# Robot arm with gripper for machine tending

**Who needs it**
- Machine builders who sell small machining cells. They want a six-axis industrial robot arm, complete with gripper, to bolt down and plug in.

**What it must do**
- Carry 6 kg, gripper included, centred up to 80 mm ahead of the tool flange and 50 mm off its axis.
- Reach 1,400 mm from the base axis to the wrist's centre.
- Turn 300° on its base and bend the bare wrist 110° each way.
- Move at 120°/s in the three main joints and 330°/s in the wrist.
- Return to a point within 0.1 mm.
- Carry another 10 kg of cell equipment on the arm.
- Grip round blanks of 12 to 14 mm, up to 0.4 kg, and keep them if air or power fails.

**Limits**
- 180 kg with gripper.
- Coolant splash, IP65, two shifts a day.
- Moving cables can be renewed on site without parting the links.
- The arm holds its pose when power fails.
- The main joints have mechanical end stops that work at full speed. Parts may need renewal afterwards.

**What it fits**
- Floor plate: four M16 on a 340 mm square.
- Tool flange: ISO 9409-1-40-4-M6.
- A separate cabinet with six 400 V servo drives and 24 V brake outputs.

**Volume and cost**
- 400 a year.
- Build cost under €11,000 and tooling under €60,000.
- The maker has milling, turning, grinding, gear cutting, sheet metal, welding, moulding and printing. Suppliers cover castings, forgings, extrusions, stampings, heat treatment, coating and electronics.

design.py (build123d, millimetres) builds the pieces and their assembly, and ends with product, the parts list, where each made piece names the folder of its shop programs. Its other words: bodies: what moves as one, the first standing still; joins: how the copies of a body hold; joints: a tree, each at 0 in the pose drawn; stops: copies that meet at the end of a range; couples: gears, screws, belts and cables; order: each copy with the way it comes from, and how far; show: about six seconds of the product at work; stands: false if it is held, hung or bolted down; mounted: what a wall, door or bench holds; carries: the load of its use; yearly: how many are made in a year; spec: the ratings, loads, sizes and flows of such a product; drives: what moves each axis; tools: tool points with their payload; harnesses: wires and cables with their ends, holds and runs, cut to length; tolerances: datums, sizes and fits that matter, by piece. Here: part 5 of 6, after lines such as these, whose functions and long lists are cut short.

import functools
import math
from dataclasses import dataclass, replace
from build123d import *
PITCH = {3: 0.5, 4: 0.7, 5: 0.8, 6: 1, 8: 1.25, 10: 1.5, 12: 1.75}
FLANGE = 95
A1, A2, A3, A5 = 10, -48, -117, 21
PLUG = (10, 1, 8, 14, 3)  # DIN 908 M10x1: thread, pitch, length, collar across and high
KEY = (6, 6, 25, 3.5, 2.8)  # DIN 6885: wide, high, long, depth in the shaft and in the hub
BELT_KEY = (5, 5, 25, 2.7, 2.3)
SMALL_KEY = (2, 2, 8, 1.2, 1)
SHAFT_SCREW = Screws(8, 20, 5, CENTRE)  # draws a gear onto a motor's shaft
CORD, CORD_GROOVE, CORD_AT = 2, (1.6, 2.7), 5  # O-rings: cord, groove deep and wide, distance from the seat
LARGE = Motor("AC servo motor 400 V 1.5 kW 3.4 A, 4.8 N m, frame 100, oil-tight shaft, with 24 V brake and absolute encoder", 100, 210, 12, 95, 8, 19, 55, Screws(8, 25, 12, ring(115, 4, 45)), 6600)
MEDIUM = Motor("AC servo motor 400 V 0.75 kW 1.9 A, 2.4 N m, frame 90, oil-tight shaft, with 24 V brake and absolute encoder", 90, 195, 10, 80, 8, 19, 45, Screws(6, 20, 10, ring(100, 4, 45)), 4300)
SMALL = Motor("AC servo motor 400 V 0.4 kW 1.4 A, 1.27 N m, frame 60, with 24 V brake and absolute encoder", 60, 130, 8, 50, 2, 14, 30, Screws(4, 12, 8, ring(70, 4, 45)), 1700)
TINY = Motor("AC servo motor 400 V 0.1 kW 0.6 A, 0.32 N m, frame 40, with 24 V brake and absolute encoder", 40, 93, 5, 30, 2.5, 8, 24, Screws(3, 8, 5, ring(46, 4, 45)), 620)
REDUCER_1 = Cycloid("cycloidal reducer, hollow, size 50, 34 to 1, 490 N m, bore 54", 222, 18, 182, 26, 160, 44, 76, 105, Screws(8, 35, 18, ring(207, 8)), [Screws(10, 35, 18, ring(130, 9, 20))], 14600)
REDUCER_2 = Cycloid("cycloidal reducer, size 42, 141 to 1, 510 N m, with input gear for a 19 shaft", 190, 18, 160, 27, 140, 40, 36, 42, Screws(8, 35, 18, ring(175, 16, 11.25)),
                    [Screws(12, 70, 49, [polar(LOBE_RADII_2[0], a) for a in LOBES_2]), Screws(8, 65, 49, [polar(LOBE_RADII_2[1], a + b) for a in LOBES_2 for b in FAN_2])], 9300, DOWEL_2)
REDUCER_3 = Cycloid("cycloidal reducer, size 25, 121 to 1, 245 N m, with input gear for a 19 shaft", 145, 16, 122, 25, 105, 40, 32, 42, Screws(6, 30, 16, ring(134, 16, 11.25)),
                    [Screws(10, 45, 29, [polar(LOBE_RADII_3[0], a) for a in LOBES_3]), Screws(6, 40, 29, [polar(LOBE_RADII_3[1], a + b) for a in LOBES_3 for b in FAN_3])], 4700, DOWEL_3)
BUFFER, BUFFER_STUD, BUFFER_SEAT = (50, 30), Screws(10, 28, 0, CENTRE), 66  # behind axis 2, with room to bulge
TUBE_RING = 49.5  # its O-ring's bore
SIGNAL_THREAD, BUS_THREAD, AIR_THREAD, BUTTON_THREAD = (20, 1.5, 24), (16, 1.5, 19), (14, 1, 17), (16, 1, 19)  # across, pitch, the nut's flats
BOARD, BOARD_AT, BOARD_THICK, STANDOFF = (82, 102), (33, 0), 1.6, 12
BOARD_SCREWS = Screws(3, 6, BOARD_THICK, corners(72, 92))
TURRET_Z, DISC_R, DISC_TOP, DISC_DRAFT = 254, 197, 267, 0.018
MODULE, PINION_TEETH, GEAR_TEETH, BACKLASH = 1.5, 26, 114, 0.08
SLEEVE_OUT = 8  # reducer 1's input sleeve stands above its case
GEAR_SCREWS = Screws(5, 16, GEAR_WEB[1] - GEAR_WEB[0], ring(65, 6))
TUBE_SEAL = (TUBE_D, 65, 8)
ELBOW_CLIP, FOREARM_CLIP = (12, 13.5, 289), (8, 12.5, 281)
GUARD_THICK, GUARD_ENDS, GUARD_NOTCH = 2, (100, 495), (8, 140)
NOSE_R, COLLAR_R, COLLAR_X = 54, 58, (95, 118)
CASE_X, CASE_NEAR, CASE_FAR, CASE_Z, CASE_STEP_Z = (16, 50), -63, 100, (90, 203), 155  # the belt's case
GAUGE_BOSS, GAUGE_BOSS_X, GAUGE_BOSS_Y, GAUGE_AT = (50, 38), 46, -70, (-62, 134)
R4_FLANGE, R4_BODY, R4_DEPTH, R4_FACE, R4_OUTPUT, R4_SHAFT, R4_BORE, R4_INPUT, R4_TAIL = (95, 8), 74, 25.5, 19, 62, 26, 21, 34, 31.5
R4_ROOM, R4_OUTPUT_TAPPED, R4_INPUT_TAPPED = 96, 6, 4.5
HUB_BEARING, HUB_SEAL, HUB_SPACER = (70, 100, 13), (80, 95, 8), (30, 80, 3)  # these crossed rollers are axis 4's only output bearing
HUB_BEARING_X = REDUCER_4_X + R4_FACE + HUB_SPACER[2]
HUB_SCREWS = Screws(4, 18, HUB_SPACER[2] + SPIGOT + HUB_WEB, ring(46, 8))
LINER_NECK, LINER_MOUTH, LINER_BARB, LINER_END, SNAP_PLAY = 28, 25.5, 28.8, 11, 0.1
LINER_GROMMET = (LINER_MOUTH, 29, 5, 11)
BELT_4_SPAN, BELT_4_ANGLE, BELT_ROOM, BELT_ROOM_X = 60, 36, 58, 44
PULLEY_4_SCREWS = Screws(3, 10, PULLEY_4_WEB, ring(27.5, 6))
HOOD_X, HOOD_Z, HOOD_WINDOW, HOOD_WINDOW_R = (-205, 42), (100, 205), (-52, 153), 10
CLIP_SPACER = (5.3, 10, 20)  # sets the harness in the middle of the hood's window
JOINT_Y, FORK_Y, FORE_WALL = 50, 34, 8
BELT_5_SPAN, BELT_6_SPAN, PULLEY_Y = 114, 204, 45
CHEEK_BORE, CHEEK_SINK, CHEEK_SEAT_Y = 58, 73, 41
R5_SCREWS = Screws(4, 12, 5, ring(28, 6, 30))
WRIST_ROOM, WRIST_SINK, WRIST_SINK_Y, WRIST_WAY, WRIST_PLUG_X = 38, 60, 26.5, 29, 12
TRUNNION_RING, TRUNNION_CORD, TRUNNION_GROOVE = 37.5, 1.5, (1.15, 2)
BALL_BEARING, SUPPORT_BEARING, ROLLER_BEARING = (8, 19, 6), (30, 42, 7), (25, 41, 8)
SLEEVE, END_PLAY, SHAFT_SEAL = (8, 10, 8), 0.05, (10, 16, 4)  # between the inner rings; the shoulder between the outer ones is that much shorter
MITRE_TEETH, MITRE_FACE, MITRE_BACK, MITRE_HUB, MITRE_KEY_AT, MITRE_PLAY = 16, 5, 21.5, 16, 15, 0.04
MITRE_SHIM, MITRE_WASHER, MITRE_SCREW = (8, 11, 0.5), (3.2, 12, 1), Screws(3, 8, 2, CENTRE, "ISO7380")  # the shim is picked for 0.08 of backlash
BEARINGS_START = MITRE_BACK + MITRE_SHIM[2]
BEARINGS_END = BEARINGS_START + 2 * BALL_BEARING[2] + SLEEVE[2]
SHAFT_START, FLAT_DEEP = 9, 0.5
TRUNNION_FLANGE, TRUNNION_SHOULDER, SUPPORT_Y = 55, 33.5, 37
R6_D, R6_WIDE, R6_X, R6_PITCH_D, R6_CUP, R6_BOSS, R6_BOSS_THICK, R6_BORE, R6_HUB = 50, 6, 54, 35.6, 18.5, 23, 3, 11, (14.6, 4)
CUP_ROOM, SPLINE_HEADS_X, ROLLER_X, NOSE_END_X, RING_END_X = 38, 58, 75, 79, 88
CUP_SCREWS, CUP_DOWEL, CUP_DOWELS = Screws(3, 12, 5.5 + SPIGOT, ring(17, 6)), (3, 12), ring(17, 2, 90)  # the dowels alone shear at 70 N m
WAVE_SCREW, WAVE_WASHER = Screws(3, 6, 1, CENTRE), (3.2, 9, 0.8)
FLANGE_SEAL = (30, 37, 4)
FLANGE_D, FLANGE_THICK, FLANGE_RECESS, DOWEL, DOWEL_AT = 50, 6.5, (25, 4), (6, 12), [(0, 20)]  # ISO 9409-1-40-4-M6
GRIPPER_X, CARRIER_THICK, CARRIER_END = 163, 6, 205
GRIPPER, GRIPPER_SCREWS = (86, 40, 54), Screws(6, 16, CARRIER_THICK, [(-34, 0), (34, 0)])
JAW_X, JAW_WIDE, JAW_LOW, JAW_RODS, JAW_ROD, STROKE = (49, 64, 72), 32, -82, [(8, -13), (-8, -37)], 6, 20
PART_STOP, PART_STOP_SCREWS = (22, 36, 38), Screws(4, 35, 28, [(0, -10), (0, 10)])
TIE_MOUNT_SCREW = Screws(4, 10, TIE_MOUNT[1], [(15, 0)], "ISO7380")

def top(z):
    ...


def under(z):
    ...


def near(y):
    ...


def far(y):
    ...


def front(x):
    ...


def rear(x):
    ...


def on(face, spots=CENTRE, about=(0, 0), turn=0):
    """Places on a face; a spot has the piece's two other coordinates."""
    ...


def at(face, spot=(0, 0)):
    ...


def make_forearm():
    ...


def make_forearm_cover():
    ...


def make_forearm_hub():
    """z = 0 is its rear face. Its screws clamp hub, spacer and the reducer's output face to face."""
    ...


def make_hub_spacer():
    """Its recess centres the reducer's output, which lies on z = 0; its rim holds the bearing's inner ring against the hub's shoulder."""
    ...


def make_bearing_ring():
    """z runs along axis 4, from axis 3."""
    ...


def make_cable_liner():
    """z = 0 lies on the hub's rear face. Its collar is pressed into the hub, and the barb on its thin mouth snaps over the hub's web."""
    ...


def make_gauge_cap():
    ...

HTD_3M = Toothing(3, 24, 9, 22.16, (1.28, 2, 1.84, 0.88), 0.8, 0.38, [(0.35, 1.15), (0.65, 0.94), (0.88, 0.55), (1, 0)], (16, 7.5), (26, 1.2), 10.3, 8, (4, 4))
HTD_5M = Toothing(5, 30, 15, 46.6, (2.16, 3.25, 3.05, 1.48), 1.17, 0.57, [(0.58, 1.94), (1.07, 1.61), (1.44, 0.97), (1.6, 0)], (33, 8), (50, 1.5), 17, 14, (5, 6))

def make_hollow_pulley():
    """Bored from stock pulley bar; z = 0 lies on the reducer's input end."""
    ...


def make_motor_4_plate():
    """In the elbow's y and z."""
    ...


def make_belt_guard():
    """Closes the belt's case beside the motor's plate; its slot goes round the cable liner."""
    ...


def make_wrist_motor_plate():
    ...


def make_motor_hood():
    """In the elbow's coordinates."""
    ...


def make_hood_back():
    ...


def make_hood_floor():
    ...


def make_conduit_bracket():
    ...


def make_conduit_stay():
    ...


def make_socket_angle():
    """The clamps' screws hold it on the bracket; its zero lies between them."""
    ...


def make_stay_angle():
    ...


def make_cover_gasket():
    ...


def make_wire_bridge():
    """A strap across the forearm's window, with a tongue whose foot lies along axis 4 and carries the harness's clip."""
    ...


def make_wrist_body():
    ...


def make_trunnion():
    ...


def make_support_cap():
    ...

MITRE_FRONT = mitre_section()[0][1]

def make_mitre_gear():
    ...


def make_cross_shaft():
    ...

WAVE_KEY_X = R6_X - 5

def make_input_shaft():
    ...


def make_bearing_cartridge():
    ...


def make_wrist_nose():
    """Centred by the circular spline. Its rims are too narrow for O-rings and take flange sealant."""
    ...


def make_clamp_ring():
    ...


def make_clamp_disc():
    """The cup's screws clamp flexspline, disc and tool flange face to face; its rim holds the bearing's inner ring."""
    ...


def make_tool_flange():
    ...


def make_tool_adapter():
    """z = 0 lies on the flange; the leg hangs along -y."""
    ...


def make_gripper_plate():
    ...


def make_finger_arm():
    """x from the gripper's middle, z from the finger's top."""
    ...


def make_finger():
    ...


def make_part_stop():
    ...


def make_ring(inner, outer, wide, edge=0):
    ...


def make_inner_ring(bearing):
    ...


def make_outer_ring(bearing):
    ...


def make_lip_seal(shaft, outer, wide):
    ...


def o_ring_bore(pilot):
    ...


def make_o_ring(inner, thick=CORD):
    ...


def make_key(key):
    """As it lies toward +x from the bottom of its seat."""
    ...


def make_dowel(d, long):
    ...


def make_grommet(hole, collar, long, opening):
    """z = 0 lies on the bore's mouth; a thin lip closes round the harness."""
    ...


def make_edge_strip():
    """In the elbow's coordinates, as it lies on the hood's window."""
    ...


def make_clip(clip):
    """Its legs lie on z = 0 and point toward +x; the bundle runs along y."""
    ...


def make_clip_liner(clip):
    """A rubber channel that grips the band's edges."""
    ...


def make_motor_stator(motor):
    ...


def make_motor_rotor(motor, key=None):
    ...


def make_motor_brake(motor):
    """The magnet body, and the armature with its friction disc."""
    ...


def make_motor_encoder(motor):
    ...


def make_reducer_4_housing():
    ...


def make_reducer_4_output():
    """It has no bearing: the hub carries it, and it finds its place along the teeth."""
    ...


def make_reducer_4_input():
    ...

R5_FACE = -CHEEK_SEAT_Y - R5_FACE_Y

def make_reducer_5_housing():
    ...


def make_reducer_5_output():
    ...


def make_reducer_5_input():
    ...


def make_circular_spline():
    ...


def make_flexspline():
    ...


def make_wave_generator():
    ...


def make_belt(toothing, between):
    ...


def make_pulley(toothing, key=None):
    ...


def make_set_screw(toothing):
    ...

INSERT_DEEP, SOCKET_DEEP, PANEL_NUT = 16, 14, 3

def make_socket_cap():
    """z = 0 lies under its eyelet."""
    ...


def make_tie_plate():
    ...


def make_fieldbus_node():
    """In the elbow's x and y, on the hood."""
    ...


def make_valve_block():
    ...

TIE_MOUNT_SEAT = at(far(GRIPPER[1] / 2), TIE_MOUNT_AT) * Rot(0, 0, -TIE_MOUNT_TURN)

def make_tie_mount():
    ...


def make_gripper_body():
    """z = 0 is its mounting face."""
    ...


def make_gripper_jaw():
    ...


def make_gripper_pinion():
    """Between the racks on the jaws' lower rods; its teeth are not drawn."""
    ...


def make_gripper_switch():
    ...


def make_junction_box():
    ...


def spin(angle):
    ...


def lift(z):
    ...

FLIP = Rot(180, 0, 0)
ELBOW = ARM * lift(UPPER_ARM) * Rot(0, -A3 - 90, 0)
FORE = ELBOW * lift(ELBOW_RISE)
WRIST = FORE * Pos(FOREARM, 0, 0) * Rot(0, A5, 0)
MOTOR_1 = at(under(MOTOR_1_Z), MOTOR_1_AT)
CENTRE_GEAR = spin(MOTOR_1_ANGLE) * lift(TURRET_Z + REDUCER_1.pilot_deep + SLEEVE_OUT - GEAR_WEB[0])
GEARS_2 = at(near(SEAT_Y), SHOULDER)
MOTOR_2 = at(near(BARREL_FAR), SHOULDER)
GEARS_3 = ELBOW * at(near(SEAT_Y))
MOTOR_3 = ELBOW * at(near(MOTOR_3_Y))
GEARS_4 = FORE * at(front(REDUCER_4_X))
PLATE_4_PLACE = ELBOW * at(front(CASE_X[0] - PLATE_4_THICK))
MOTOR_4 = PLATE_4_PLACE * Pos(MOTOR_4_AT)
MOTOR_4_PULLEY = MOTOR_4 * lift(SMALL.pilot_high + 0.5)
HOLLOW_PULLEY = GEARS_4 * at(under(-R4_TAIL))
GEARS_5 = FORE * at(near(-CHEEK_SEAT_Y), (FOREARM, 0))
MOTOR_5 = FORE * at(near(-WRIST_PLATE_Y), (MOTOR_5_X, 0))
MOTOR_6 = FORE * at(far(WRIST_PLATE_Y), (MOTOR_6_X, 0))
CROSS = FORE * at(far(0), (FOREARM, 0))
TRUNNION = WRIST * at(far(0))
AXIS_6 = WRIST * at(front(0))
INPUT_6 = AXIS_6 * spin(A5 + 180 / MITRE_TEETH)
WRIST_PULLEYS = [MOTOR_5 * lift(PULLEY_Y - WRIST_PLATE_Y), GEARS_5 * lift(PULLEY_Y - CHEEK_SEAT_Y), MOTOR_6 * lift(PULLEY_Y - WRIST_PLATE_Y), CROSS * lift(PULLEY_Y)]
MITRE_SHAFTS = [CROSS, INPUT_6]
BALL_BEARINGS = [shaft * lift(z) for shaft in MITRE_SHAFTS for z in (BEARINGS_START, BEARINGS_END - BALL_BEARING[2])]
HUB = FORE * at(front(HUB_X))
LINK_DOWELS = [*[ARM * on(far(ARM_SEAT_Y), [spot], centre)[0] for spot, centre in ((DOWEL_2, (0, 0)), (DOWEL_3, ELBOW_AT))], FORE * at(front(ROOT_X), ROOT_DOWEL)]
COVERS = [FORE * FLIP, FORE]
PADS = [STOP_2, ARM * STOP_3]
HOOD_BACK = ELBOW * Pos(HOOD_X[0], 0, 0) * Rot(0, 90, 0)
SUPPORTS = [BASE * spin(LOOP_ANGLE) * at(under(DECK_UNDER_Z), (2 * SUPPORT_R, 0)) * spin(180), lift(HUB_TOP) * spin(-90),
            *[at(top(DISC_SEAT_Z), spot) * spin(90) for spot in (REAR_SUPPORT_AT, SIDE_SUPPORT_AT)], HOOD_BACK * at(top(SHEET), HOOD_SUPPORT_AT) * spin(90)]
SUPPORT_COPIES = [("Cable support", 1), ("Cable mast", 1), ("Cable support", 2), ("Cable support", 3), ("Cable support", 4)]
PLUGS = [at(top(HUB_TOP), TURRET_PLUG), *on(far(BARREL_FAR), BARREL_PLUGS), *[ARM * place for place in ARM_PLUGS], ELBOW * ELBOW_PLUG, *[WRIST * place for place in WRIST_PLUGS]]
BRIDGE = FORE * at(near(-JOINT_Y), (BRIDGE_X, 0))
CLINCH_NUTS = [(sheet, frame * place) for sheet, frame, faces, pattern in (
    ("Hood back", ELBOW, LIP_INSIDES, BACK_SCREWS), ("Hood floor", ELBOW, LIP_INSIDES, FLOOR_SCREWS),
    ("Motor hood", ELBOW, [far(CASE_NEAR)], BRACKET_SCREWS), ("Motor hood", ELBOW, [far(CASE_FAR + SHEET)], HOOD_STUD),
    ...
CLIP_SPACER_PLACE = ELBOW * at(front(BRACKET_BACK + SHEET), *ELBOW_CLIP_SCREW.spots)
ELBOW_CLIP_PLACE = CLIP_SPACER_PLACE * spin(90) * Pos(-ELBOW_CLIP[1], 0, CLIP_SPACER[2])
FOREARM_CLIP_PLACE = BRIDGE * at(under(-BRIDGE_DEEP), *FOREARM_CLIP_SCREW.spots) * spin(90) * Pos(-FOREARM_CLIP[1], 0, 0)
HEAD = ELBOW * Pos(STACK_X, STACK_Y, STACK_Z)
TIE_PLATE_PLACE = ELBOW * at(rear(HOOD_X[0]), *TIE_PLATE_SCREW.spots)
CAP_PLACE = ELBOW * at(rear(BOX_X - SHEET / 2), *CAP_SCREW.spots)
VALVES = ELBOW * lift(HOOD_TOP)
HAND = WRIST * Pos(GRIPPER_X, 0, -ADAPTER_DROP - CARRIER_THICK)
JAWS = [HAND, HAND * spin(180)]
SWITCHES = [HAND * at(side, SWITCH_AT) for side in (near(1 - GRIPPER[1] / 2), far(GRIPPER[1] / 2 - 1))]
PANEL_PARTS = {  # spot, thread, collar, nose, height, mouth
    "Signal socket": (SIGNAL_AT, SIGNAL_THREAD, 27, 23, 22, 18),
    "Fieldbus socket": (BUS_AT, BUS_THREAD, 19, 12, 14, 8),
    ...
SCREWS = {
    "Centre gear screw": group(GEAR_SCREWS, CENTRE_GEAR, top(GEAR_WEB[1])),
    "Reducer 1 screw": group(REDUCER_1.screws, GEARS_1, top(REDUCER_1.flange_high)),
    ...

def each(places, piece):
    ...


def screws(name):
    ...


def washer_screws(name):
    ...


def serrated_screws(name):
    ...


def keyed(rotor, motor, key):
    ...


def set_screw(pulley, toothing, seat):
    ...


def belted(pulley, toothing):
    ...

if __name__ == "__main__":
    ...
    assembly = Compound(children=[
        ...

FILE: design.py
        ELBOW * at(rear(GAUGE_BOSS_X), GAUGE_AT) * make_gauge_cap(),  # Gauge seat cap-1
        GEARS_4 * make_reducer_4_housing(),  # Reducer 4 case-1
        GEARS_4 * make_reducer_4_output(),  # Reducer 4 output-1
        GEARS_4 * make_reducer_4_input(),  # Reducer 4 input-1
        HOLLOW_PULLEY * make_hollow_pulley(),  # Hollow pulley-1
        PLATE_4_PLACE * make_motor_4_plate(),  # Motor 4 plate-1
        MOTOR_4 * make_motor_stator(SMALL),  # Motor 4 stator-1
        MOTOR_4 * make_motor_brake(SMALL),  # Motor 4 brake-1
        MOTOR_4 * make_motor_encoder(SMALL),  # Motor 4 encoder-1
        MOTOR_4 * make_motor_rotor(SMALL, BELT_KEY),  # Motor 4 rotor-1
        keyed(MOTOR_4, SMALL, BELT_KEY) * make_key(BELT_KEY),  # Motor 4 key-1
        MOTOR_4_PULLEY * make_pulley(HTD_5M, BELT_KEY),  # Motor 4 pulley-1
        set_screw(MOTOR_4_PULLEY, HTD_5M, SMALL.shaft / 2 + BELT_KEY[4]) * make_set_screw(HTD_5M),  # Motor 4 set screw-1
        belted(MOTOR_4_PULLEY, HTD_5M) * spin(BELT_4_ANGLE + 180) * make_belt(HTD_5M, BELT_4_SPAN),  # Belt 4-1
        ELBOW * at(front(CASE_X[0] - GUARD_THICK)) * make_belt_guard(),  # Belt guard-1
        GEARS_4 * lift(R4_FACE) * make_hub_spacer(),  # Hub spacer-1
        FORE * at(front(HUB_BEARING_X)) * make_inner_ring(HUB_BEARING),  # Hub bearing inner-1
        FORE * at(front(HUB_BEARING_X)) * make_outer_ring(HUB_BEARING),  # Hub bearing outer-1
        FORE * at(front(0)) * make_bearing_ring(),  # Bearing ring-1
        FORE * at(rear(COLLAR_X[1])) * make_lip_seal(*HUB_SEAL),  # Hub seal-1
        ELBOW * make_motor_hood(),  # Motor hood-1
        HOOD_BACK * make_hood_back(),  # Hood back-1
        ELBOW * lift(HOOD_Z[0]) * make_hood_floor(),  # Hood floor-1
        ELBOW * make_conduit_bracket(),  # Conduit bracket-1
        ELBOW * make_conduit_stay(),  # Conduit stay-1
        ELBOW * make_stay_angle(),  # Stay angle-1
        HEAD * make_socket_angle(),  # Socket angle-1
        CAP_PLACE * make_socket_cap(),  # Socket cap-1
        TIE_PLATE_PLACE * make_tie_plate(),  # Tie plate-1
        ELBOW * make_edge_strip(),  # Edge strip-1
        CLIP_SPACER_PLACE * make_ring(*CLIP_SPACER),  # Clip spacer-1
        ELBOW_CLIP_PLACE * make_clip(ELBOW_CLIP),  # Elbow clip-1
        ELBOW_CLIP_PLACE * make_clip_liner(ELBOW_CLIP),  # Elbow clip liner-1
        VALVES * make_fieldbus_node(),  # Fieldbus node-1
        VALVES * make_valve_block(),  # Valve block-1
        HUB * make_forearm_hub(),  # Forearm hub-1
        HUB * make_cable_liner(),  # Cable liner-1
        HUB * lift(LINER_END) * make_grommet(*LINER_GROMMET),  # Liner grommet-1
        *each([place * lift(-DOWEL[1] / 2) for place in LINK_DOWELS], make_dowel(*DOWEL)),  # Link dowel
        FORE * make_forearm(),  # Forearm-1
        *each(COVERS, make_forearm_cover()),  # Forearm cover
        *each([side * at(far(JOINT_Y)) for side in COVERS], make_cover_gasket()),  # Cover gasket
        BRIDGE * make_wire_bridge(),  # Wire bridge-1
        FOREARM_CLIP_PLACE * make_clip(FOREARM_CLIP),  # Forearm clip-1
        FOREARM_CLIP_PLACE * make_clip_liner(FOREARM_CLIP),  # Forearm clip liner-1
        *each([MOTOR_5, MOTOR_6], make_wrist_motor_plate()),  # Wrist motor plate
        *each([MOTOR_5, MOTOR_6], make_motor_stator(TINY)),  # Wrist motor stator
        *each([MOTOR_5, MOTOR_6], make_motor_brake(TINY)),  # Wrist motor brake
        *each([MOTOR_5, MOTOR_6], make_motor_encoder(TINY)),  # Wrist motor encoder
        *each([MOTOR_5, MOTOR_6], make_motor_rotor(TINY)),  # Wrist motor rotor
        *each(WRIST_PULLEYS, make_pulley(HTD_3M)),  # Wrist pulley
        *each([set_screw(pulley, HTD_3M, HTD_3M.bore / 2 - FLAT_DEEP) for pulley in WRIST_PULLEYS], make_set_screw(HTD_3M)),  # Wrist set screw
        belted(WRIST_PULLEYS[0], HTD_3M) * make_belt(HTD_3M, BELT_5_SPAN),  # Belt 5-1
        belted(WRIST_PULLEYS[2], HTD_3M) * make_belt(HTD_3M, BELT_6_SPAN),  # Belt 6-1
        GEARS_5 * make_reducer_5_housing(),  # Reducer 5 case-1
        WRIST * at(near(-CHEEK_SEAT_Y)) * make_reducer_5_output(),  # Reducer 5 output-1
        GEARS_5 * make_reducer_5_input(),  # Reducer 5 input-1
        WRIST * make_wrist_body(),  # Wrist body-1
        TRUNNION * make_trunnion(),  # Trunnion-1
        TRUNNION * lift(WRIST_SINK_Y - TRUNNION_GROOVE[1] / 2) * make_o_ring(TRUNNION_RING, TRUNNION_CORD),  # Trunnion O-ring-1
        CROSS * make_support_cap(),  # Support cap-1
        CROSS * lift(SUPPORT_Y) * make_inner_ring(SUPPORT_BEARING),  # Support bearing inner-1
        CROSS * lift(SUPPORT_Y) * make_outer_ring(SUPPORT_BEARING),  # Support bearing outer-1
        *each(BALL_BEARINGS, make_inner_ring(BALL_BEARING)),  # Ball bearing inner
        *each(BALL_BEARINGS, make_outer_ring(BALL_BEARING)),  # Ball bearing outer
        CROSS * make_cross_shaft(),  # Cross shaft-1
        INPUT_6 * make_input_shaft(),  # Input shaft-1
        *each(MITRE_SHAFTS, make_mitre_gear()),  # Mitre gear
        *each([shaft * Pos(BALL_BEARING[0] / 2 - SMALL_KEY[3], 0, MITRE_KEY_AT) for shaft in MITRE_SHAFTS], make_key(SMALL_KEY)),  # Mitre key
        *each([shaft * lift(MITRE_BACK) for shaft in MITRE_SHAFTS], make_ring(*MITRE_SHIM)),  # Mitre shim
        *each([shaft * at(under(MITRE_FRONT)) for shaft in MITRE_SHAFTS], make_ring(*MITRE_WASHER)),  # Mitre washer
        *each([shaft * lift(BEARINGS_START + BALL_BEARING[2]) for shaft in MITRE_SHAFTS], make_ring(*SLEEVE, 0.2)),  # Bearing sleeve
        CROSS * at(under((BEARINGS_START + BEARINGS_END + SHAFT_SEAL[2]) / 2)) * make_lip_seal(*SHAFT_SEAL),  # Shaft seal-1
        AXIS_6 * make_bearing_cartridge(),  # Bearing cartridge-1
        INPUT_6 * Pos(BALL_BEARING[0] / 2 - SMALL_KEY[3], 0, WAVE_KEY_X) * make_key(SMALL_KEY),  # Wave generator key-1
        INPUT_6 * make_wave_generator(),  # Wave generator-1
        INPUT_6 * lift(R6_X) * make_ring(*WAVE_WASHER),  # Wave generator washer-1
        AXIS_6 * make_circular_spline(),  # Circular spline-1
        AXIS_6 * make_flexspline(),  # Flexspline-1
        AXIS_6 * make_wrist_nose(),  # Wrist nose-1
        AXIS_6 * lift(ROLLER_X) * make_inner_ring(ROLLER_BEARING),  # Roller bearing inner-1
        AXIS_6 * lift(ROLLER_X) * make_outer_ring(ROLLER_BEARING),  # Roller bearing outer-1
        AXIS_6 * make_clamp_disc(),  # Clamp disc-1
        *each([AXIS_6 * place for place in on(top(R6_X + R6_CUP - R6_BOSS_THICK), CUP_DOWELS)], make_dowel(*CUP_DOWEL)),  # Cup dowel
        AXIS_6 * make_clamp_ring(),  # Clamp ring-1
        AXIS_6 * at(under(RING_END_X)) * make_lip_seal(*FLANGE_SEAL),  # Flange seal-1
        AXIS_6 * make_tool_flange(),  # Tool flange-1
        AXIS_6 * at(top(FLANGE - DOWEL[1] / 2), DOWEL_AT[0]) * make_dowel(*DOWEL),  # Tool dowel-1
        AXIS_6 * lift(FLANGE) * make_tool_adapter(),  # Tool adapter-1
        HAND * Pos(-GRIPPER_X, 0, 0) * make_gripper_plate(),  # Gripper plate-1
        HAND * make_gripper_body(),  # Gripper body-1
        *each(JAWS, make_gripper_jaw()),  # Gripper jaw
        HAND * lift(JAW_RODS[1][1]) * make_gripper_pinion(),  # Gripper pinion-1
        *each(SWITCHES, make_gripper_switch()),  # Gripper switch
        HAND * lift(CARRIER_THICK) * make_junction_box(),  # Junction box-1
        HAND * TIE_MOUNT_SEAT * make_tie_mount(),  # Tie mount-1
        HAND * at(under(-GRIPPER[2])) * make_part_stop(),  # Part stop-1
        *each([jaw * lift(JAW_LOW) for jaw in JAWS], make_finger_arm()),  # Finger arm
        *each([jaw * lift(JAW_LOW) for jaw in JAWS], make_finger()),  # Finger
        *screws("Centre gear screw"),  # Centre gear screw
        *screws("Reducer 1 screw"),  # Reducer 1 screw
        *screws("Deck screw"),  # Deck screw
        *screws("Tube screw"),  # Tube screw
        *screws("Support screw"),  # Support screw
        *screws("Hood support screw"),  # Hood support screw
        *screws("Pad screw"),  # Pad screw
        *screws("Base pad screw"),  # Base pad screw
        *screws("Earth stud"),  # Earth stud
        *screws("Earth bar screw"),  # Earth bar screw
        *screws("Plate screw"),  # Plate screw
        *screws("Power socket screw"),  # Power socket screw
        *screws("Battery box screw"),  # Battery box screw
        *screws("Standoff screw"),  # Standoff screw
        *screws("Board screw"),  # Board screw
        *screws("Pinion screw"),  # Pinion screw
        *screws("Input gear screw"),  # Input gear screw
        *screws("Large motor screw"),  # Large motor screw
        *screws("Dog screw"),  # Dog screw
        *screws("Shelf screw"),  # Shelf screw
        *screws("Clamp screw"),  # Clamp screw
        *screws("Inner clamp screw"),  # Inner clamp screw
        *screws("Reducer 2 screw"),  # Reducer 2 screw
        *washer_screws("Shoulder screw M12"),  # Shoulder screw M12
        *washer_screws("Shoulder screw M8"),  # Shoulder screw M8
        *washer_screws("Elbow screw M10"),  # Elbow screw M10
        *washer_screws("Elbow screw M6"),  # Elbow screw M6
        *screws("Guard screw"),  # Guard screw
        *screws("Hoop screw"),  # Hoop screw
        *screws("Reducer 3 screw"),  # Reducer 3 screw
        *screws("Motor 3 screw"),  # Motor 3 screw
        *screws("Reducer 4 screw"),  # Reducer 4 screw
        *screws("Hollow pulley screw"),  # Hollow pulley screw
        *screws("Motor 4 screw"),  # Motor 4 screw
        *screws("Motor 4 plate screw"),  # Motor 4 plate screw
        *screws("Belt guard screw"),  # Belt guard screw
        *screws("Hood near screw"),  # Hood near screw
        *screws("Hood far screw"),  # Hood far screw
        *serrated_screws("Hood lid screw"),  # Hood lid screw
        *serrated_screws("Bracket screw"),  # Bracket screw
        *serrated_screws("Stay screw"),  # Stay screw
        *screws("Elbow clip screw"),  # Elbow clip screw
        *screws("Stack screw"),  # Stack screw
        *screws("Guide screw"),  # Guide screw
        *screws("Tie plate screw"),  # Tie plate screw
        *screws("Cap chain screw"),  # Cap chain screw
        *screws("Valve screw"),  # Valve screw
        *screws("Bearing ring screw"),  # Bearing ring screw
        *screws("Hub screw"),  # Hub screw
        *washer_screws("Forearm screw"),  # Forearm screw
        *screws("Wrist motor screw"),  # Wrist motor screw
        *screws("Wrist plate screw"),  # Wrist plate screw
        *screws("Bridge screw"),  # Bridge screw
        *screws("Forearm clip screw"),  # Forearm clip screw
        *screws("Cover screw"),  # Cover screw
        *screws("Cheek screw"),  # Cheek screw
        *screws("Wrist body screw"),  # Wrist body screw
        *screws("Trunnion screw"),  # Trunnion screw
        *screws("Spline screw"),  # Spline screw
        *screws("Mitre screw"),  # Mitre screw
        *screws("Nose screw"),  # Nose screw
        *screws("Cup screw"),  # Cup screw
        *screws("Wave generator screw"),  # Wave generator screw
        *screws("Tool screw"),  # Tool screw
        *screws("Gripper plate screw"),  # Gripper plate screw
        *screws("Gripper screw"),  # Gripper screw
        *screws("Junction screw"),  # Junction screw
        *screws("Tie mount screw"),  # Tie mount screw
        *screws("Part stop screw"),  # Part stop screw
        *screws("Finger arm screw"),  # Finger arm screw
        *screws("Finger screw"),  # Finger screw
    ])


# The pieces
GREY, BLACK = "#d2d2cb paint", "#161616 paint"
# The A356 links come from the foundry in T6: solution treated, quenched and aged to a yield of 180 MPa, before their seats are cut
IRON, DUCTILE, A356, SHEET_STEEL, PLATE_STEEL, S355 = "cast iron", "ductile iron", "aluminium A356", "steel DC01", "mild steel S235", "structural steel S355"
ALLOY, GEAR_STEEL, ALUMINIUM, HARD_ALUMINIUM, NBR = "alloy steel 42CrMo4", "case-hardening steel 16MnCr5", "aluminium 6061-T6", "aluminium 7075-T6", "rubber NBR"
MADE = {
    "Base": (IRON, GREY), "Turret": (DUCTILE, GREY), "Upper arm": (A356, GREY), "Elbow housing": (A356, GREY), "Forearm": (A356, GREY), "Forearm cover": (A356, GREY),
    "Cable tube": (ALUMINIUM, "dark grey aluminium"), "Centre gear": (ALLOY, "steel"), "Pinion": (GEAR_STEEL, "steel"), "Stop pad": (NBR, "#e0b020 rubber"), "Stop dog": (S355, "zinc steel"),
    "Hub spacer": (ALLOY, "steel"), "Gauge seat cap": ("free-cutting steel 11SMnPb30", "nickel"),
    "Cable support": (S355, "zinc steel"), "Connector plate": (PLATE_STEEL, "zinc steel"), "Plate gasket": (NBR, "black rubber"), "Base board": ("FR4", "green plastic"), "Clamp shelf": (PLATE_STEEL, BLACK),
    "Arm guard": (SHEET_STEEL, GREY), "Conduit hoop": (PLATE_STEEL, BLACK), "Hoop foot": (PLATE_STEEL, BLACK),
    "Forearm hub": (ALLOY, GREY), "Cable liner": ("acetal (POM)", "white plastic"), "Hollow pulley": (ALUMINIUM, "aluminium"), "Motor 4 plate": (PLATE_STEEL, "zinc steel"),
    "Motor hood": (SHEET_STEEL, BLACK), "Hood back": (SHEET_STEEL, BLACK), "Hood floor": (SHEET_STEEL, BLACK), "Conduit bracket": (S355, BLACK), "Conduit stay": (S355, BLACK),
    "Cover gasket": (NBR, "grey rubber"), "Wire bridge": (SHEET_STEEL, "zinc steel"), "Wrist motor plate": (PLATE_STEEL, "zinc steel"),
    "Wrist body": (HARD_ALUMINIUM, GREY), "Trunnion": (ALLOY, "steel"), "Support cap": (ALUMINIUM, "aluminium"), "Bearing ring": (HARD_ALUMINIUM, GREY), "Cross shaft": (ALLOY, "steel"), "Input shaft": (ALLOY, "steel"),
    "Bearing cartridge": (ALLOY, "steel"), "Wrist nose": (ALLOY, "blackened steel"), "Clamp ring": (ALLOY, "blackened steel"), "Clamp disc": (ALLOY, "steel"), "Tool flange": (ALLOY, "blackened steel"),
    "Tool adapter": (ALUMINIUM, "aluminium"), "Gripper plate": (ALUMINIUM, "aluminium"), "Finger arm": (ALUMINIUM, "aluminium"), "Finger": (ALUMINIUM, "aluminium"), "Part stop": ("phenolic laminate", "#4a1c14 plastic"),
    "Belt guard": (SHEET_STEEL, "zinc steel"), "Stop block": ("steel C45", "steel"), "Cable mast": (S355, "zinc steel"), "Stay angle": (S355, BLACK),
    "Base block": ("steel C45", "steel"), "Base pad": (NBR, "#e0b020 rubber"), "Socket angle": (S355, BLACK),
}


def bought(name, material=None, finish=None, grams=None, threads=None, **more):
    words = {"bought": name, "material": material, "finish": finish, "grams": grams, "threads": threads, **more}
    return {word: value for word, value in words.items() if value is not None}


def thread(place, d, long, male=False, pitch=None):
    return {"male": male, "d": d, "pitch": pitch or PITCH[d], "from": point(place), "to": point(place, 0, 0, -long)}


def tapped(face, *patterns, depth=None):
    return [thread(place, pattern.d, depth or pattern.depth) for pattern in patterns for place in on(face, pattern.spots)]


def point(frame, x=0, y=0, z=0):
    return [round(v, 3) for v in (frame * Pos(x, y, z)).position]


def way(frame, x=0, y=0, z=0):
    return [round(v, 6) for v in (frame * Pos(x, y, z)).position - frame.position]


def motor_pieces(name, motor):
    end = tapped(top(motor.shaft_long), SHAFT_SCREW) if motor in (LARGE, MEDIUM) else None
    shares = {"stator": (0.55, BLACK, None), "rotor": (0.22, "steel", end), "brake": (0.15, "zinc steel", None), "encoder": (0.08, "#262626 paint", None)}
    return {f"{name} {part}": bought(motor.name, "steel", finish, round(share * motor.grams), threads) for part, (share, finish, threads) in shares.items()}


def cycloid_pieces(name, reducer, threads=None):
    return {
        f"{name} case": bought(reducer.name, "bearing steel", GREY, round(0.38 * reducer.grams)),
        f"{name} carrier": bought(reducer.name, "bearing steel", "steel", round(0.55 * reducer.grams), tapped(top(reducer.face), *reducer.output)),
        f"{name} input": bought(reducer.name, "bearing steel", "steel", round(0.07 * reducer.grams), threads),
        f"{name} O-ring": o_ring(o_ring_bore(reducer.pilot)),
    }


def washer_screw(pattern):
    d, long = pattern.d, pattern.length
    return bought(f"socket cap screw M{d}x{long}, class 12.9, with captive hardened washer", "alloy steel", "zinc steel", round(0.006 * d * d * (long + 2.5 * d)), [thread(lift(3 * d - long), d, 3 * d, True)])


def serrated_screw(pattern):
    return bought(f"serrated flange button head screw M{pattern.d}x{pattern.length}, class 10.9", "alloy steel", "zinc steel", 2.5, [thread(Location(), pattern.d, pattern.length, True)])


def clip_pieces(name, clip, band, liner):
    sold_as = f"P-clip {clip[0]} mm, band 12 wide, rubber-lined steel, M5"
    return {name: bought(sold_as, "zinc steel", "zinc steel", band), f"{name} liner": bought(sold_as, "rubber", "black rubber", liner, flexible=True)}


def o_ring(inner, thick=CORD):
    return bought(f"ORING {inner}x{thick}")


def lip_seal(size, grams):
    return bought("rotary shaft seal {} x {} x {}, type A, nbr".format(*size), "rubber", "black rubber", grams)


def parallel_key(key):
    return bought("round-ended feather key {} x {} x {}".format(*key), "steel C45", "steel", round(0.0075 * math.prod(key[:3]), 1))


def timing_belt(toothing, between, grams):
    long = 2 * between + toothing.teeth * toothing.pitch
    return bought(f"timing belt round-tooth {toothing.pitch} mm, {toothing.wide} wide, endless, {long} long, {long // toothing.pitch} teeth", "rubber", "black rubber", grams, flexible=True)


def timing_pulley(toothing, grams):
    hub, high = toothing.hub
    return bought(f"timing pulley HTD {toothing.pitch}M, {toothing.teeth} teeth, {toothing.wide} mm belt, bore {toothing.bore}", "aluminium 6061", "aluminium", grams,
                  [thread(at(front(hub / 2), (0, high / 2)), toothing.screw[0], (hub - toothing.bore) / 2)])


def panel_part(name, sold_as, finish, grams, nut):
    d, pitch, _ = PANEL_PARTS[name][1]
    return {name: bought(sold_as, "brass", finish, grams, [thread(Location(), d, SOCKET_DEEP, True, pitch)]),
            nut: bought(f"panel nut M{d}x{pitch}, nickel brass", "brass", "nickel", 3, [thread(lift(PANEL_NUT), d, PANEL_NUT, pitch=pitch)])}


REDUCER_4 = "sealed strain wave reducer with hollow shaft and floating output, without output bearing, size 20, 50 to 1, 25 N m"
REDUCER_5 = "strain wave reducer, flat unit 17 with crossed roller bearing and input shaft, 80 to 1, 22 N m"
REDUCER_6 = "strain wave reducer, high-torque cup set 14, 50 to 1, 7 N m, keyed bore 8"
THIN_BEARING = "sealed ball bearing 61806, 30 x 42 x 7"
CROSSED_ROLLERS = "slim cross roller bearing, bore 25, outside 41, 8 wide, 3.8 kN"
HUB_ROLLERS = "crossed roller bearing 70 x 100 x 13, split outer ring, 27.7 kN"
VALVE_TERMINAL = "valve terminal 24 V 12 W with fieldbus node, six sensor inputs, a bistable 5/2 solenoid valve and a non-return valve in its supply"
AIR_GRIPPER = "pneumatic wide parallel gripper, twin air cylinder, bore 14, joined by rack and pinion, stroke 40, with pilot check valves on its ports and two magnetic switches"
ARM_SCREWS = ["Shoulder screw M12", "Shoulder screw M8", "Elbow screw M10", "Elbow screw M6"]
WASHED = [*ARM_SCREWS, "Forearm screw"]  # their washers press on the casting with 175 MPa at most
SERRATED = ["Hood lid screw", "Bracket screw", "Stay screw"]  # with their clinch nuts they bond each coated sheet to the hood
PIECES = {
    **{name: {"folder": name.lower().replace(" ", "_"), "material": material, "finish": finish} for name, (material, finish) in MADE.items()},
    **{name: washer_screw(pattern) if name in WASHED else serrated_screw(pattern) if name in SERRATED else bought(f"{pattern.kind} M{pattern.d}x{pattern.length}", finish="zinc steel")
       for name, (pattern, _) in SCREWS.items()},
    **motor_pieces("Large motor", LARGE), **motor_pieces("Motor 3", MEDIUM), **motor_pieces("Motor 4", SMALL), **motor_pieces("Wrist motor", TINY),
    **cycloid_pieces("Reducer 1", REDUCER_1, tapped(under(-REDUCER_1.pilot_deep - SLEEVE_OUT), GEAR_SCREWS)), **cycloid_pieces("Reducer 2", REDUCER_2), **cycloid_pieces("Reducer 3", REDUCER_3),
    "Reducer 4 case": bought(REDUCER_4, "alloy steel", "grey steel", 938),
    "Reducer 4 output": bought(REDUCER_4, "bearing steel", "steel", 276, tapped(top(R4_FACE), HUB_SCREWS, depth=R4_OUTPUT_TAPPED)),
    "Reducer 4 input": bought(REDUCER_4, "alloy steel", "steel", 120, tapped(under(-R4_TAIL), PULLEY_4_SCREWS, depth=R4_INPUT_TAPPED)),
    "Reducer 5 case": bought(REDUCER_5, "alloy steel", "grey steel", 240),
    "Reducer 5 output": bought(REDUCER_5, "bearing steel", "steel", 190, tapped(under(R5_FACE), R5_SCREWS)),
    "Reducer 5 input": bought(REDUCER_5, "alloy steel", "steel", 60),
    "Circular spline": bought(REDUCER_6, "cast iron", "grey steel", 45),
    "Flexspline": bought(REDUCER_6, "alloy steel", "steel", 18),
    "Wave generator": bought(REDUCER_6, "bearing steel", "steel", 27),
    "Ball bearing inner": bought("BEARING 698"), "Ball bearing outer": bought("BEARING 698"),
    "Support bearing inner": bought(THIN_BEARING, "bearing steel", "steel", 11), "Support bearing outer": bought(THIN_BEARING, "bearing steel", "steel", 14),
    "Roller bearing inner": bought(CROSSED_ROLLERS, "bearing steel", "steel", 21), "Roller bearing outer": bought(CROSSED_ROLLERS, "bearing steel", "steel", 29),
    "Hub bearing inner": bought(HUB_ROLLERS, "bearing steel", "steel", 155), "Hub bearing outer": bought(HUB_ROLLERS, "bearing steel", "steel", 205),
    "Large motor O-ring": o_ring(o_ring_bore(LARGE.pilot)), "Motor 3 O-ring": o_ring(o_ring_bore(MEDIUM.pilot)),
    "Deck O-ring": o_ring(REDUCER_1.face_ring), "Arm O-ring": o_ring(REDUCER_2.face_ring), "Tube O-ring": o_ring(TUBE_RING), "Trunnion O-ring": o_ring(TRUNNION_RING, TRUNNION_CORD),
    "Tube seal": lip_seal(TUBE_SEAL, 24), "Hub seal": lip_seal(HUB_SEAL, 35), "Flange seal": lip_seal(FLANGE_SEAL, 3), "Shaft seal": lip_seal(SHAFT_SEAL, 1),
    "Motor key": parallel_key(KEY), "Motor 4 key": parallel_key(BELT_KEY), "Wave generator key": parallel_key(SMALL_KEY), "Mitre key": parallel_key(SMALL_KEY),
    "Pinion washer": bought("hardened heavy washer DIN 6340 M8, 23 x 4", "steel C45", "blackened steel", 11),
    "Wave generator washer": bought("large or penny washer ISO7093 M3, 9 x 0.8, zinc steel", "steel", "zinc steel", 0.4),
    "Mitre gear": bought("mitre gear, module 1.5, 16 teeth, hardened and lapped in pairs, bore 8 with keyway", GEAR_STEEL, "steel", 18),
    "Mitre shim": bought("shim ring 8 x 11 x 0.5, steel, from a set in steps of 0.05", "steel", "steel", 0.2),
    "Mitre washer": bought("shaft end washer 3.2 x 12 x 1, hardened", "steel C45", "blackened steel", 0.8),
    "Bearing sleeve": bought("bearing spacer sleeve 8 x 10 x 8, hardened and ground", "bearing steel", "steel", 1.8),
    "Cup dowel": bought("hardened dowel pin 3 m6 x 12, steel, ISO 8734", "bearing steel", "steel", 0.7), "Link dowel": bought("ISO2338 {}x{}".format(*DOWEL)),

    "Stack washer": bought("hardened heavy washer DIN 6340 M6, 17 x 3", "steel C45", "blackened steel", 4.6),
    "Back buffer": bought("rubber stop buffer 50 x 30 M10, one stud 28 mm, 70 Shore A", "rubber", "black rubber", 110, [thread(Location(), BUFFER_STUD.d, BUFFER_STUD.length, True)]),
    "Tube grommet": bought("push-in membrane grommet for a 44 mm bore, slit", "rubber", "black rubber", 8),
    "Liner grommet": bought("push-in membrane grommet for a 25.5 mm bore, slit", "rubber", "black rubber", 2),
    "Edge strip": bought("clip-on edge protector with steel core, for 2.5 mm sheet, 110 long", "PVC", "black plastic", 5),
    **clip_pieces("Elbow clip", ELBOW_CLIP, 5.9, 1.3), **clip_pieces("Forearm clip", FOREARM_CLIP, 4.9, 0.9),
    "Clip spacer": bought("aluminium round spacer M5 x 20, plain, outside 10", "aluminium", "aluminium", 3),
    "Drain fitting": bought("straight push-in fitting M10x1 with O-ring, for 8 mm hose", "brass", "nickel", 16, [thread(Location(), PLUG[0], PLUG[2], True, PLUG[1])]),
    "Earth bar": bought("brass earth bar with nine screw terminals, to 4 mm2", "brass", "brass", 58),
    "Belt 4": timing_belt(HTD_5M, BELT_4_SPAN, 15), "Belt 5": timing_belt(HTD_3M, BELT_5_SPAN, 6), "Belt 6": timing_belt(HTD_3M, BELT_6_SPAN, 9.5),
    "Motor 4 pulley": timing_pulley(HTD_5M, 95), "Wrist pulley": timing_pulley(HTD_3M, 14),
    "Motor 4 set screw": bought("ISO4026 M{}x{}".format(*HTD_5M.screw)), "Wrist set screw": bought("ISO4026 M{}x{}".format(*HTD_3M.screw)),
    "Grease plug": bought("screw plug DIN908 M10x1, steel, hexagon socket 5", PLATE_STEEL, "blackened steel", 7.3, [thread(Location(), PLUG[0], PLUG[2], True, PLUG[1])]),
    "Copper washer": bought("flat sealing ring DIN 7603 10 x 14 x 1, copper, for M10", "copper", "copper", 0.6),
    "Clamp half": bought("pipe clamp half DIN 3015, group 6, for 48 mm", "PP", "black plastic", 28),
    "Guide half": bought("half of a sliding holder for corrugated conduit NW 36, smooth bore of 57 with flared mouths", "nylon", "black plastic", 28),
    "Tie plate": bought("screw-on plate for cable ties, 36 x 16, M5", "nylon", "white plastic", 1.6),
    "Socket cap": bought("protective cap for an M12 socket, with ball chain and eyelet", "brass", "nickel", 22),
    "Earth lock washer": bought("serrated lock washer DIN 6798 A, M5", "spring steel", "zinc steel", 0.3),
    "Clamp nut": bought("ISO7040 M6"), "Stack nut": bought("ISO4032 M6"), "Valve nut": bought("ISO7040 M6"), "Support nut": bought("ISO7040 M5"), "Clinch nut": bought("CLINCH M5"), "Tool dowel": bought("ISO2338 {}x{}".format(*DOWEL)),
    "Standoff": bought("brass board pillar, 12 long, tapped M3 through", "brass", "brass", 2, [thread(lift(STANDOFF), BOARD_SCREWS.d, STANDOFF)]),
    "Power socket": bought("heavy-duty bulkhead housing size 10 B with insert, 42 poles and earth, 400 V 10 A", "aluminium", "grey paint", 240),
    **panel_part("Signal socket", "panel socket M23, 17 poles, 7 A", "nickel", 60, "Panel nut M20"),
    **panel_part("Fieldbus socket", "panel feed-through socket M12, 5 poles, 4 A", "nickel", 20, "Panel nut M16"),
    **panel_part("Air union", "bulkhead push-in union for 6 mm hose", "nickel", 25, "Panel nut M14"),
    "Air elbow": bought("bulkhead push-in elbow for 6 mm hose", "brass", "brass", 35, [thread(Location(), AIR_THREAD[0], SOCKET_DEEP, True, AIR_THREAD[1])]),
    **panel_part("Brake button", "recessed panel button 16 mm, momentary, 24 V 5 A", "stainless steel", 16, "Panel nut M16 fine"),
    **panel_part("Brake selector", "sealed rotary selector switch 16 mm with knob, 1 pole, 6 positions, 24 V 2 A", "black plastic", 25, "Panel nut M16 fine"),
    **panel_part("Drain union", "bulkhead push-in union for 8 mm hose, with blanking plug", "nickel", 35, "Panel nut M16"),
    "Battery box": bought("encoder battery box with lid, leads and a 3.6 V 8.5 Ah lithium primary cell", "ABS", "black plastic", 110),
    "Fieldbus node": bought(VALVE_TERMINAL, "aluminium", "#b9babe paint", 900), "Valve block": bought(VALVE_TERMINAL, "aluminium", "black plastic", 750),
    "Gripper body": bought(AIR_GRIPPER, "aluminium", "aluminium", 440, tapped(top(0), GRIPPER_SCREWS) + tapped(under(-GRIPPER[2]), PART_STOP_SCREWS)
                           + [thread(TIE_MOUNT_SEAT * Pos(TIE_MOUNT_SCREW.spots[0]), TIE_MOUNT_SCREW.d, TIE_MOUNT_SCREW.depth)]),
    "Gripper jaw": bought(AIR_GRIPPER, "aluminium", "aluminium", 170), "Gripper pinion": bought(AIR_GRIPPER, "steel", "steel", 3), "Gripper switch": bought(AIR_GRIPPER, "PBT", "#404044 plastic", 5),
    "Junction box": bought("passive sensor junction box with screw terminals, 24 V", "PBT", "white plastic", 35),
    "Tie mount": bought("screw-on stand-off mount for cable ties, 50 high, M4", "nylon", "black plastic", 5),
}


def named(*names):
    """Copies by piece: all of a group of screws, else the first; (piece, numbers) picks some."""
    copies = []
    for name in names:
        piece, numbers = name if isinstance(name, tuple) else (name, range(1, len(SCREWS[name][1]) + 1) if name in SCREWS else [1])
        copies += [f"{piece}-{k}" for k in ([numbers] if isinstance(numbers, int) else numbers)]
    return copies


def nth(name, k):
    """The k-th pattern of a group of screws."""
    count = len(SCREWS[name][0].spots)
    return name, range((k - 1) * count + 1, k * count + 1)


def mitre_set(k):
    return [(piece, k) for piece in ("Bearing sleeve", "Mitre shim", "Mitre key", "Mitre gear", "Mitre washer", "Mitre screw")]


def motor_case(name, k=1):
    return [(f"{name} {part}", k) for part in ("stator", "brake", "encoder")]


def motor_unit(name, k=1):
    return [*motor_case(name, k), (f"{name} rotor", k)]


def ball_bearing(k):
    return ("Ball bearing inner", k), ("Ball bearing outer", k)


def wrist_pulley(k):
    return ("Wrist pulley", k), ("Wrist set screw", k)


def plugs(*numbers):
    return ("Copper washer", numbers), ("Grease plug", numbers)


def arm_stop(k):
    return ("Stop block", k), ("Stop pad", k), nth("Pad screw", k)


BODIES = {
    "base": named("Base"),
    "turret": named("Turret", "Reducer 1 case", "Reducer 1 O-ring", "Reducer 1 screw", "Tube seal", "Stop dog", "Dog screw", "Clamp shelf", "Shelf screw", ("Clamp half", range(1, 5)), "Clamp screw", "Inner clamp screw",
                    *motor_case("Large motor", 1), *motor_case("Large motor", 2), ("Large motor O-ring", (1, 2)), "Large motor screw", "Reducer 2 case", "Reducer 2 O-ring", "Reducer 2 screw", *plugs(1, 2, 3),
                    *SUPPORT_COPIES[1:4], *[nth("Support screw", k) for k in (2, 3, 4)], *arm_stop(1), "Back buffer"),
    "upper arm": named("Upper arm", "Reducer 2 carrier", "Reducer 3 carrier", *ARM_SCREWS, ("Link dowel", (1, 2)), ("Arm O-ring", (1, 2)), *plugs(4, 5), *arm_stop(2),
                       "Arm guard", "Guard screw", ("Guide half", range(1, 5)), "Guide screw", ("Clamp nut", (1, 2)), "Conduit hoop", ("Hoop foot", (1, 2)), "Hoop screw"),
    "elbow": named("Elbow housing", "Reducer 3 case", "Reducer 3 O-ring", "Reducer 3 screw", *motor_case("Motor 3"), "Motor 3 O-ring", "Motor 3 screw", *plugs(6), "Gauge seat cap",
                   "Reducer 4 case", "Reducer 4 screw", "Hub bearing outer", "Bearing ring", "Bearing ring screw", "Hub seal",
                   "Motor 4 plate", "Motor 4 plate screw", *motor_case("Motor 4"), "Motor 4 screw", "Belt 4", "Belt guard", "Belt guard screw",
                   "Motor hood", "Hood near screw", "Hood far screw", "Hood back", "Hood floor", "Hood lid screw", SUPPORT_COPIES[4], "Hood support screw", ("Support nut", (1, 2)),
                   ("Clinch nut", range(1, len(CLINCH_NUTS))), "Edge strip", ("Earth stud", 2), ("Earth lock washer", 2), "Clip spacer", "Elbow clip", "Elbow clip liner", "Elbow clip screw", "Stay angle",
                   "Conduit bracket", "Bracket screw", "Socket angle", ("Fieldbus socket", 2), "Air elbow", ("Panel nut M16", 2), ("Panel nut M14", 2), "Socket cap", "Cap chain screw", "Tie plate", "Tie plate screw",
                   "Conduit stay", "Stay screw", ("Clamp half", range(5, 9)), "Stack screw", ("Stack washer", (1, 2)), ("Stack nut", (1, 2)), "Fieldbus node", "Valve block", "Valve screw", ("Valve nut", range(1, 5))),
    "forearm": named("Forearm", "Forearm hub", "Hub screw", "Hub spacer", "Hub bearing inner", "Reducer 4 output", "Cable liner", "Liner grommet", ("Link dowel", 3), "Forearm screw",
                     ("Forearm cover", (1, 2)), ("Cover gasket", (1, 2)), "Cover screw", "Wire bridge", "Bridge screw", ("Clinch nut", len(CLINCH_NUTS)), "Forearm clip", "Forearm clip liner", "Forearm clip screw",
                     ("Wrist motor plate", (1, 2)), "Wrist plate screw", *motor_case("Wrist motor", 1), *motor_case("Wrist motor", 2), "Wrist motor screw", "Belt 5", "Belt 6",
                     "Reducer 5 case", "Support cap", "Support bearing outer", "Cheek screw"),
    "wrist": named("Wrist body", "Reducer 5 output", "Wrist body screw", "Trunnion", "Trunnion screw", "Trunnion O-ring", "Shaft seal", *plugs(7, 8), "Support bearing inner", ("Ball bearing outer", range(1, 5)),
                   "Bearing cartridge", "Circular spline", "Spline screw", "Wrist nose", "Roller bearing outer", "Clamp ring", "Flange seal", "Nose screw"),
    "flange": named("Tool flange", "Roller bearing inner", "Clamp disc", "Flexspline", "Cup screw", ("Cup dowel", (1, 2)), "Tool dowel", "Tool adapter", "Tool screw", "Gripper plate", "Gripper plate screw",
                    "Gripper body", ("Gripper switch", (1, 2)), "Gripper screw", "Junction box", "Junction screw", "Tie mount", "Tie mount screw", "Part stop", "Part stop screw"),
    **{f"jaw {k}": named(("Gripper jaw", k), ("Finger arm", k), nth("Finger arm screw", k), ("Finger", k), nth("Finger screw", k)) for k in (1, 2)},
    "jaw pinion": named("Gripper pinion"),
    "rotor 1": named("Large motor rotor", "Motor key", "Pinion", "Pinion washer", "Pinion screw"),
    "input 1": named("Reducer 1 input", "Centre gear", "Centre gear screw"),
    "rotor 2": named(("Large motor rotor", 2), ("Motor key", 2), "Reducer 2 input", ("Input gear screw", 1)),
    "rotor 3": named("Motor 3 rotor", ("Motor key", 3), "Reducer 3 input", ("Input gear screw", 2)),
    "rotor 4": named("Motor 4 rotor", "Motor 4 key", "Motor 4 pulley", "Motor 4 set screw"),
    "input 4": named("Reducer 4 input", "Hollow pulley", "Hollow pulley screw"),
    "rotor 5": named("Wrist motor rotor", *wrist_pulley(1)),
    "input 5": named("Reducer 5 input", *wrist_pulley(2)),
    "rotor 6": named(("Wrist motor rotor", 2), *wrist_pulley(3)),
    "cross shaft": named("Cross shaft", *mitre_set(1), ("Ball bearing inner", (1, 2)), *wrist_pulley(4)),
    "input 6": named("Input shaft", *mitre_set(2), ("Ball bearing inner", (3, 4)), "Wave generator key", "Wave generator", "Wave generator washer", "Wave generator screw"),
}
JOINS = [
    # lip seals and grommets are drawn at their bores' size, without the oversize of their rubber
    *[[f"{a}-1", f"{b}-1", "press"] for a, b in (("Tube seal", "Turret"), ("Hub seal", "Bearing ring"), ("Flange seal", "Clamp ring"), ("Shaft seal", "Trunnion"),
                                                  ("Tube grommet", "Cable tube"), ("Liner grommet", "Cable liner"), ("Tool dowel", "Tool adapter"), ("Support bearing inner", "Trunnion"))],
    ["Cable liner-1", "Forearm hub-1", "snap"],  # its collar is pressed in as well
    ["Edge strip-1", "Motor hood-1", "clamp"],
    ["Base pad-1", "Base block-1", "overmould"],
    *[[f"Stop pad-{k}", f"Stop block-{k}", "overmould"] for k in range(1, len(PADS) + 1)],
    *[[f"Clinch nut-{k}", f"{sheet}-1", "press"] for k, (sheet, _) in enumerate(CLINCH_NUTS, 1)],  # clinched, before the coating
    *[[f"Link dowel-{k}", f"{link}-1", "press"] for k, link in enumerate(("Upper arm", "Upper arm", "Forearm hub"), 1)],
    *[[f"Cup dowel-{k}", "Tool flange-1", "press"] for k in (1, 2)],
    *[[f"Hoop foot-{k}", "Conduit hoop-1", "weld"] for k in (1, 2)],
]


def hinge(name, carrier, moves, frame, limits=None):
    joint = {"name": name, "type": "hinge", "on": carrier, "moves": moves, "at": point(frame), "axis": way(frame, z=1)}
    return {**joint, "range": limits} if limits else joint


JOINTS = [
    hinge("axis 1", "base", "turret", lift(TURRET_Z), [-170 - A1, 170 - A1]),
    hinge("axis 2", "turret", "upper arm", GEARS_2 * FLIP, [-85 - A2, 155 - A2]),
    hinge("axis 3", "upper arm", "elbow", GEARS_3, [-170 - A3, -A3]),
    hinge("axis 4", "elbow", "forearm", GEARS_4, [-210, 210]),
    hinge("axis 5", "forearm", "wrist", CROSS, [-130 - A5, 130 - A5]),
    hinge("axis 6", "wrist", "flange", AXIS_6 * lift(ROLLER_X), [-2700, 2700]),
    *[{"name": f"jaw {k}", "type": "slide", "on": "flange", "moves": f"jaw {k}", "at": point(jaw), "axis": way(jaw, x=1), "range": [0, STROKE]} for k, jaw in enumerate(JAWS, 1)],
    *[hinge(name, carrier, name, frame) for name, carrier, frame in (
        ("rotor 1", "turret", MOTOR_1 * FLIP), ("input 1", "turret", CENTRE_GEAR), ("rotor 2", "turret", MOTOR_2 * FLIP), ("rotor 3", "elbow", MOTOR_3), ("rotor 4", "elbow", MOTOR_4), ("input 4", "elbow", GEARS_4),
        ("rotor 5", "forearm", MOTOR_5 * FLIP), ("input 5", "forearm", GEARS_5 * FLIP), ("rotor 6", "forearm", MOTOR_6), ("cross shaft", "wrist", CROSS), ("input 6", "wrist", INPUT_6),
        ("jaw pinion", "flange", HAND * lift(JAW_RODS[1][1])))],
]


def couple(follows, drive, follower, driver, **how):
    return {"follows": follows, "drive": drive, "between": named(follower, driver), **how}


COUPLES = [
    couple("input 1", "axis 1", "Reducer 1 input", "Reducer 1 carrier", ratio=-34, unit=True),
    couple("rotor 1", "input 1", "Pinion", "Centre gear", ratio=-GEAR_TEETH / PINION_TEETH),
    couple("rotor 2", "axis 2", "Reducer 2 input", "Reducer 2 carrier", ratio=141, unit=True),
    couple("rotor 3", "axis 3", "Reducer 3 input", "Reducer 3 carrier", ratio=-121, unit=True),
    couple("input 4", "axis 4", "Reducer 4 input", "Reducer 4 output", ratio=-50, unit=True),
    couple("rotor 4", "input 4", "Motor 4 pulley", "Hollow pulley", belt="Belt 4-1"),
    couple("input 5", "axis 5", "Reducer 5 input", "Reducer 5 output", ratio=-80, unit=True),
    couple("rotor 5", "input 5", ("Wrist pulley", 1), ("Wrist pulley", 2), belt="Belt 5-1"),
    couple("input 6", "axis 6", "Wave generator", "Flexspline", ratio=-50, unit=True),
    couple("cross shaft", "input 6", ("Mitre gear", 1), ("Mitre gear", 2), ratio=-1),
    couple("rotor 6", "cross shaft", ("Wrist pulley", 3), ("Wrist pulley", 4), belt="Belt 6-1"),  # the rotor also follows axis 5, one to one
    couple("jaw pinion", "jaw 1", "Gripper pinion", ("Gripper jaw", 1), ratio=10, unit=True),
    couple("jaw 2", "jaw pinion", ("Gripper jaw", 2), "Gripper pinion", ratio=0.1, unit=True),
]


def drive(joint, motor, k, rated, peak, speed, **more):
    return {"joint": joint, "by": named((f"{motor} stator", k), (f"{motor} rotor", k)), "rated": rated, "peak": peak, "speed": speed, "brake": True, **more}


# Each rating is the lesser of the reducer's and of motor x ratio x 0.7 to 0.8
DRIVES = [
    drive("axis 1", "Large motor", 1, 490, 1225, 140),
    drive("axis 2", "Large motor", 2, 510, 1030, 160),
    drive("axis 3", "Motor 3", 1, 215, 412, 170),
    drive("axis 4", "Motor 4", 1, 25, 56, 600),
    drive("axis 5", "Wrist motor", 1, 17, 43, 375),
    drive("axis 6", "Wrist motor", 2, 7, 23, 550, **{"with": "axis 5"}),
    {"joint": "jaw 1", "by": named("Gripper body", "Gripper jaw"), "rated": 70, "peak": 75, "speed": 100},  # 35 N a finger: for bars to 16 across and 0.5 kg, in the vee
]


# The order of assembly
def put(frame, travel, *names):
    """From along the frame's z, or against it if the travel is negative."""
    return {"put": named(*names), "from": way(frame, z=math.copysign(1, travel)), "travel": abs(travel)}


def first(*names):
    return {"put": named(*names)}


def fasten(name):
    copies = named(name)
    piece, number = copies[0].rsplit("-", 1)
    pattern, places = SCREWS[piece]
    return put(places[int(number) - 1], pattern.length + 10, name)


def aside(name, frame, travel, *steps_aside):
    """A group that is built on the bench, and its way in."""
    return [{"group": name, "steps": list(steps_aside)}, {**put(frame, travel), "put": [f"@{name}"]}]


def looped(belt):
    # an endless belt is laid over its pulleys while the motor is loose, then tightened in the plate's slots
    return {"put": named(belt), "in_place": "threaded"}


def pulley_steps(k):
    return [put(WRIST_PULLEYS[k - 1], 25, ("Wrist pulley", k)), put(set_screw(WRIST_PULLEYS[k - 1], HTD_3M, 0), 12, ("Wrist set screw", k))]


def mitre_steps(k, frame, shaft):
    return [put(frame, -20, *ball_bearing(2 * k - 1)), put(frame, 25, ("Bearing sleeve", k)), put(frame, 20, *ball_bearing(2 * k)), put(frame, 50, shaft), put(frame, -20, ("Mitre shim", k)),
            put(frame * at(front(0)), 3, ("Mitre key", k)), put(frame, -20, ("Mitre gear", k)), put(frame, -5, ("Mitre washer", k)), fasten(("Mitre screw", k))]


def wrist_motor_steps(k, frame):
    return [*aside(f"motor {k + 4}", frame, 110, first(*motor_unit("Wrist motor", k)), put(frame, 30, ("Wrist motor plate", k)), fasten(nth("Wrist motor screw", k)), *pulley_steps(2 * k - 1)),
            looped(f"Belt {k + 4}"), fasten(nth("Wrist plate screw", k))]


def pad_steps(k):
    # pad and block leave the mould as one
    return [*aside(f"stop {k}", PADS[k - 1], 30, first(("Stop block", k)), put(PADS[k - 1], 20, ("Stop pad", k))), fasten(nth("Pad screw", k))]


def plug_steps(*numbers):
    return [put(PLUGS[k - 1], 12, piece) for k in numbers for piece in plugs(k)]


def clinched(sheet):
    return [first(sheet), *[put(place, 4, ("Clinch nut", k)) for k, (owner, place) in enumerate(CLINCH_NUTS, 1) if owner == sheet]]


def support_steps(k):
    return [put(SUPPORTS[k - 1], 30, SUPPORT_COPIES[k - 1]), fasten(nth("Support screw", k))]
